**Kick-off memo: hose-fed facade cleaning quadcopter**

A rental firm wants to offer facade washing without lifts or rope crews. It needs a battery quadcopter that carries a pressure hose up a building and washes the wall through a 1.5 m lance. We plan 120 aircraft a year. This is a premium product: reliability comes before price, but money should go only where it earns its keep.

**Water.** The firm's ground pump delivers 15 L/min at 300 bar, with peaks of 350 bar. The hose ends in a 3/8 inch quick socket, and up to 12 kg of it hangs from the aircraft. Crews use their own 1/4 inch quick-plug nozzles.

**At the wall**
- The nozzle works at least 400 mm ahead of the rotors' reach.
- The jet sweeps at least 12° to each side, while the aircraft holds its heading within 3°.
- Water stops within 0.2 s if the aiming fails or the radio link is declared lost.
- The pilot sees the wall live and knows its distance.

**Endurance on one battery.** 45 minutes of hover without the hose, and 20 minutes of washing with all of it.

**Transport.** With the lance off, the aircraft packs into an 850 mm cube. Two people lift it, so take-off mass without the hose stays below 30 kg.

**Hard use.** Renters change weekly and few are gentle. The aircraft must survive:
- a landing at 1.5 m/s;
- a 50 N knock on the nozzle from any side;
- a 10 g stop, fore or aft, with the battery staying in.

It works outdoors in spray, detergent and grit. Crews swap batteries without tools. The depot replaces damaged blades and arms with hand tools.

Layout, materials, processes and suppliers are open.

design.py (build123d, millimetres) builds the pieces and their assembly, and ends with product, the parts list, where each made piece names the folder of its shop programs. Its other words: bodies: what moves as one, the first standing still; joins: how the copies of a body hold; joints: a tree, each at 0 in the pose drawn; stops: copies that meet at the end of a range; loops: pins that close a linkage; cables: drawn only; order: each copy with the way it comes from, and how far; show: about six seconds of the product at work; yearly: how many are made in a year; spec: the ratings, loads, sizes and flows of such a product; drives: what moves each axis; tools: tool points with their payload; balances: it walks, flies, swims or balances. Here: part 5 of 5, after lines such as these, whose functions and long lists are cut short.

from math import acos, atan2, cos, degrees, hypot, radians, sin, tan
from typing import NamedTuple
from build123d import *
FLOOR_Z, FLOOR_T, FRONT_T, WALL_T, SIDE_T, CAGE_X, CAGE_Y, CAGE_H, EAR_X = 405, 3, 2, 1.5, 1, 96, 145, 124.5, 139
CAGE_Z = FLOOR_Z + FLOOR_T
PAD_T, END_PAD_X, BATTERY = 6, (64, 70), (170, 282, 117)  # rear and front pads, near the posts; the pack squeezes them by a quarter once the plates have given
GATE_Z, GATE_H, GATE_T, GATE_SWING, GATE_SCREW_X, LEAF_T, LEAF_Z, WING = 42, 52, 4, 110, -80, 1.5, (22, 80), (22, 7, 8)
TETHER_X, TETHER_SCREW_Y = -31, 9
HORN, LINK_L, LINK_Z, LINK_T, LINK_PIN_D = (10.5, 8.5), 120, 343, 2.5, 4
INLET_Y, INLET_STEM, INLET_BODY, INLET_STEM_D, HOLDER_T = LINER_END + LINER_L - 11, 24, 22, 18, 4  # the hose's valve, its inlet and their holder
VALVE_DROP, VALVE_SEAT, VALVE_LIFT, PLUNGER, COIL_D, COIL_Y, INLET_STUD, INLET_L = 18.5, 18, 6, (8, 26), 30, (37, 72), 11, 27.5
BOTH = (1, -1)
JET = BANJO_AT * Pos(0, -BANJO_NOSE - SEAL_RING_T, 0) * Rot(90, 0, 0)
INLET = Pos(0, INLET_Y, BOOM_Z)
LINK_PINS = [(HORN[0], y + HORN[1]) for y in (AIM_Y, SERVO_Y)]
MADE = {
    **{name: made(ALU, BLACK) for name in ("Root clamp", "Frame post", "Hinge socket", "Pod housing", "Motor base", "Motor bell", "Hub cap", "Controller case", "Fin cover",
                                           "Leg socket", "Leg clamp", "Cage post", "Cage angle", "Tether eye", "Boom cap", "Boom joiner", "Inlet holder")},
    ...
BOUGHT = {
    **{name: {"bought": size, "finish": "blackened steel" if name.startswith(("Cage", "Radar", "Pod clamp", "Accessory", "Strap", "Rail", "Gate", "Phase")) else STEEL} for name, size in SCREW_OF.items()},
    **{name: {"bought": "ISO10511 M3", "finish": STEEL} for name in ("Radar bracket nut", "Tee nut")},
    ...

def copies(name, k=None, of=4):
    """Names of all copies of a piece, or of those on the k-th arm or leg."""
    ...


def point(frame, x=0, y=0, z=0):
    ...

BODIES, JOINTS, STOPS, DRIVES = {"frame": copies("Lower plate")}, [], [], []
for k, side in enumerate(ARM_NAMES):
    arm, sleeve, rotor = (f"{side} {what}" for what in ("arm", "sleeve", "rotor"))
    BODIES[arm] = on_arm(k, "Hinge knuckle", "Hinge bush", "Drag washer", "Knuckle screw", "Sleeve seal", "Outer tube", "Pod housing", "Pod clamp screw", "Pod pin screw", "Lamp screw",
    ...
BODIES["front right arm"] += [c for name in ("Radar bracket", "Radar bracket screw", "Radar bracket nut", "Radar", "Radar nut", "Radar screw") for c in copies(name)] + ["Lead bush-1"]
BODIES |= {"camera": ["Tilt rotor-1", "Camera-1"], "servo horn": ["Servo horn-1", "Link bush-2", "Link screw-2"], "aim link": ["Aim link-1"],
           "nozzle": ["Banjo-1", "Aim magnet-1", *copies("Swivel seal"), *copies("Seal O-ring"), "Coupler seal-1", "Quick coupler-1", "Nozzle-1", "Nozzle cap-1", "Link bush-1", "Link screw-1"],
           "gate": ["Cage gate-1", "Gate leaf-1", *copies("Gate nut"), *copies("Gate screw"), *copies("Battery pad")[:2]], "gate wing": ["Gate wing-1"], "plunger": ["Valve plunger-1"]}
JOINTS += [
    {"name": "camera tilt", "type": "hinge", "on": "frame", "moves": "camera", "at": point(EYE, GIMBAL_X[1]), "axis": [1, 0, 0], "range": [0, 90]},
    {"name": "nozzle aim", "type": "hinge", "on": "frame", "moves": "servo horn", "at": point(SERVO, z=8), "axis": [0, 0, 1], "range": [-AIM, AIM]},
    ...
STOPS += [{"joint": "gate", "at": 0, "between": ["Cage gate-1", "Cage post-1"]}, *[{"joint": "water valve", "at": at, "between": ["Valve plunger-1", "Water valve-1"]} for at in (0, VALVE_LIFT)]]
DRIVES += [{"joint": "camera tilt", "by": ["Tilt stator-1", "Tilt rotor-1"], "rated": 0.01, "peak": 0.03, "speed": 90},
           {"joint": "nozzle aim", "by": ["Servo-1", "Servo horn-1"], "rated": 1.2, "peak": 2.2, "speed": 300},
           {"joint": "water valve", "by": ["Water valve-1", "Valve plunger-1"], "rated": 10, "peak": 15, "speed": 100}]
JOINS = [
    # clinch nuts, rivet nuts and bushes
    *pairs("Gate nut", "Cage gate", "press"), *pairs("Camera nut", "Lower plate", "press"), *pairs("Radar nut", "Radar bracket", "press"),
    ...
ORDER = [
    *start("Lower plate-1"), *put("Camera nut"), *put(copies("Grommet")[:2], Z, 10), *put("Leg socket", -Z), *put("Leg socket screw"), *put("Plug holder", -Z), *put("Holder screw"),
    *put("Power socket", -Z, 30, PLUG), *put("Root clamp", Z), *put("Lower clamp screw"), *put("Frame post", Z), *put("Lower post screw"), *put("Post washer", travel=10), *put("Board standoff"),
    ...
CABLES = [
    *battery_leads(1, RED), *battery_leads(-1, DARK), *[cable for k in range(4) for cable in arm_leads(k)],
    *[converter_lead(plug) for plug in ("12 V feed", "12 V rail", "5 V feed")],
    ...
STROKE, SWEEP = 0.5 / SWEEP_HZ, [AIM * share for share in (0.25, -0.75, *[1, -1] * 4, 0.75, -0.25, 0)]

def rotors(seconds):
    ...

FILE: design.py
product = {
    "name": "Facade cleaning quadcopter",
    "yearly": 120,
    "pieces": {**{name: {"folder": name.lower().replace(" ", "_"), **piece} for name, piece in MADE.items()}, **BOUGHT},
    "bodies": BODIES,
    "joins": JOINS,
    "joints": JOINTS,
    "stops": STOPS,
    "loops": [{"between": ["aim link", "nozzle"], "at": [*LINK_PINS[0], LINK_Z + LINK_T / 2], "axis": [0, 0, 1]}],
    "drives": DRIVES,
    "tools": [{"on": "Nozzle-1", "at": point(JET, z=60), "payload_kg": 0}, {"on": "Tether eye-1", "at": [TETHER_X, 0, FLOOR_Z - 46], "payload_kg": 12}],
    "balances": True,
    "cables": CABLES,
    "order": ORDER,
    "show": [{"light": True, "seconds": 0.5},
             {"move": {**rotors(1.5), "camera tilt": 60, "water valve": VALVE_LIFT}, "seconds": 1.5, "steady": True},
             *[{"move": {**rotors(1.5 + (n + 1) * STROKE), "nozzle aim": aim}, "seconds": STROKE, "steady": True} for n, aim in enumerate(SWEEP)],
             {"move": {**rotors(6), "camera tilt": 0, "water valve": 0}, "seconds": 1.25}],
    "spec": {
        "grams": 24000,
        "volts": 52, "watts": 2700, "run_hours": 0.75,
        "loads": [{"on": "Tether eye-1", "newtons": 120, "way": [0, 0, -1]}, {"on": "Nozzle-1", "newtons": 66, "way": [0, 1, 0]},
                  *[{"on": copy, "newtons": 250, "way": [0, 0, 1]} for copy in copies("Propeller hub")], {"in": "Pressure liner-1", "bar": 350},
                  *[{"on": "Cage gate-1", "newtons": 370, "way": [0, 1, 0], "at": [s * END_PAD_X[0], CAGE_Y, CAGE_Z + GATE_Z]} for s in BOTH]],  # the pack at 10 g
        "flows": [{"of": "water", "bar": 300, "in": point(INLET, 0, INLET_STEM, 2 - VALVE_DROP - INLET_L), "out": point(JET, z=54),
                   "open": {"water valve": VALVE_LIFT}, "shut": {"water valve": 0}, "bore": 4}],
    },
}
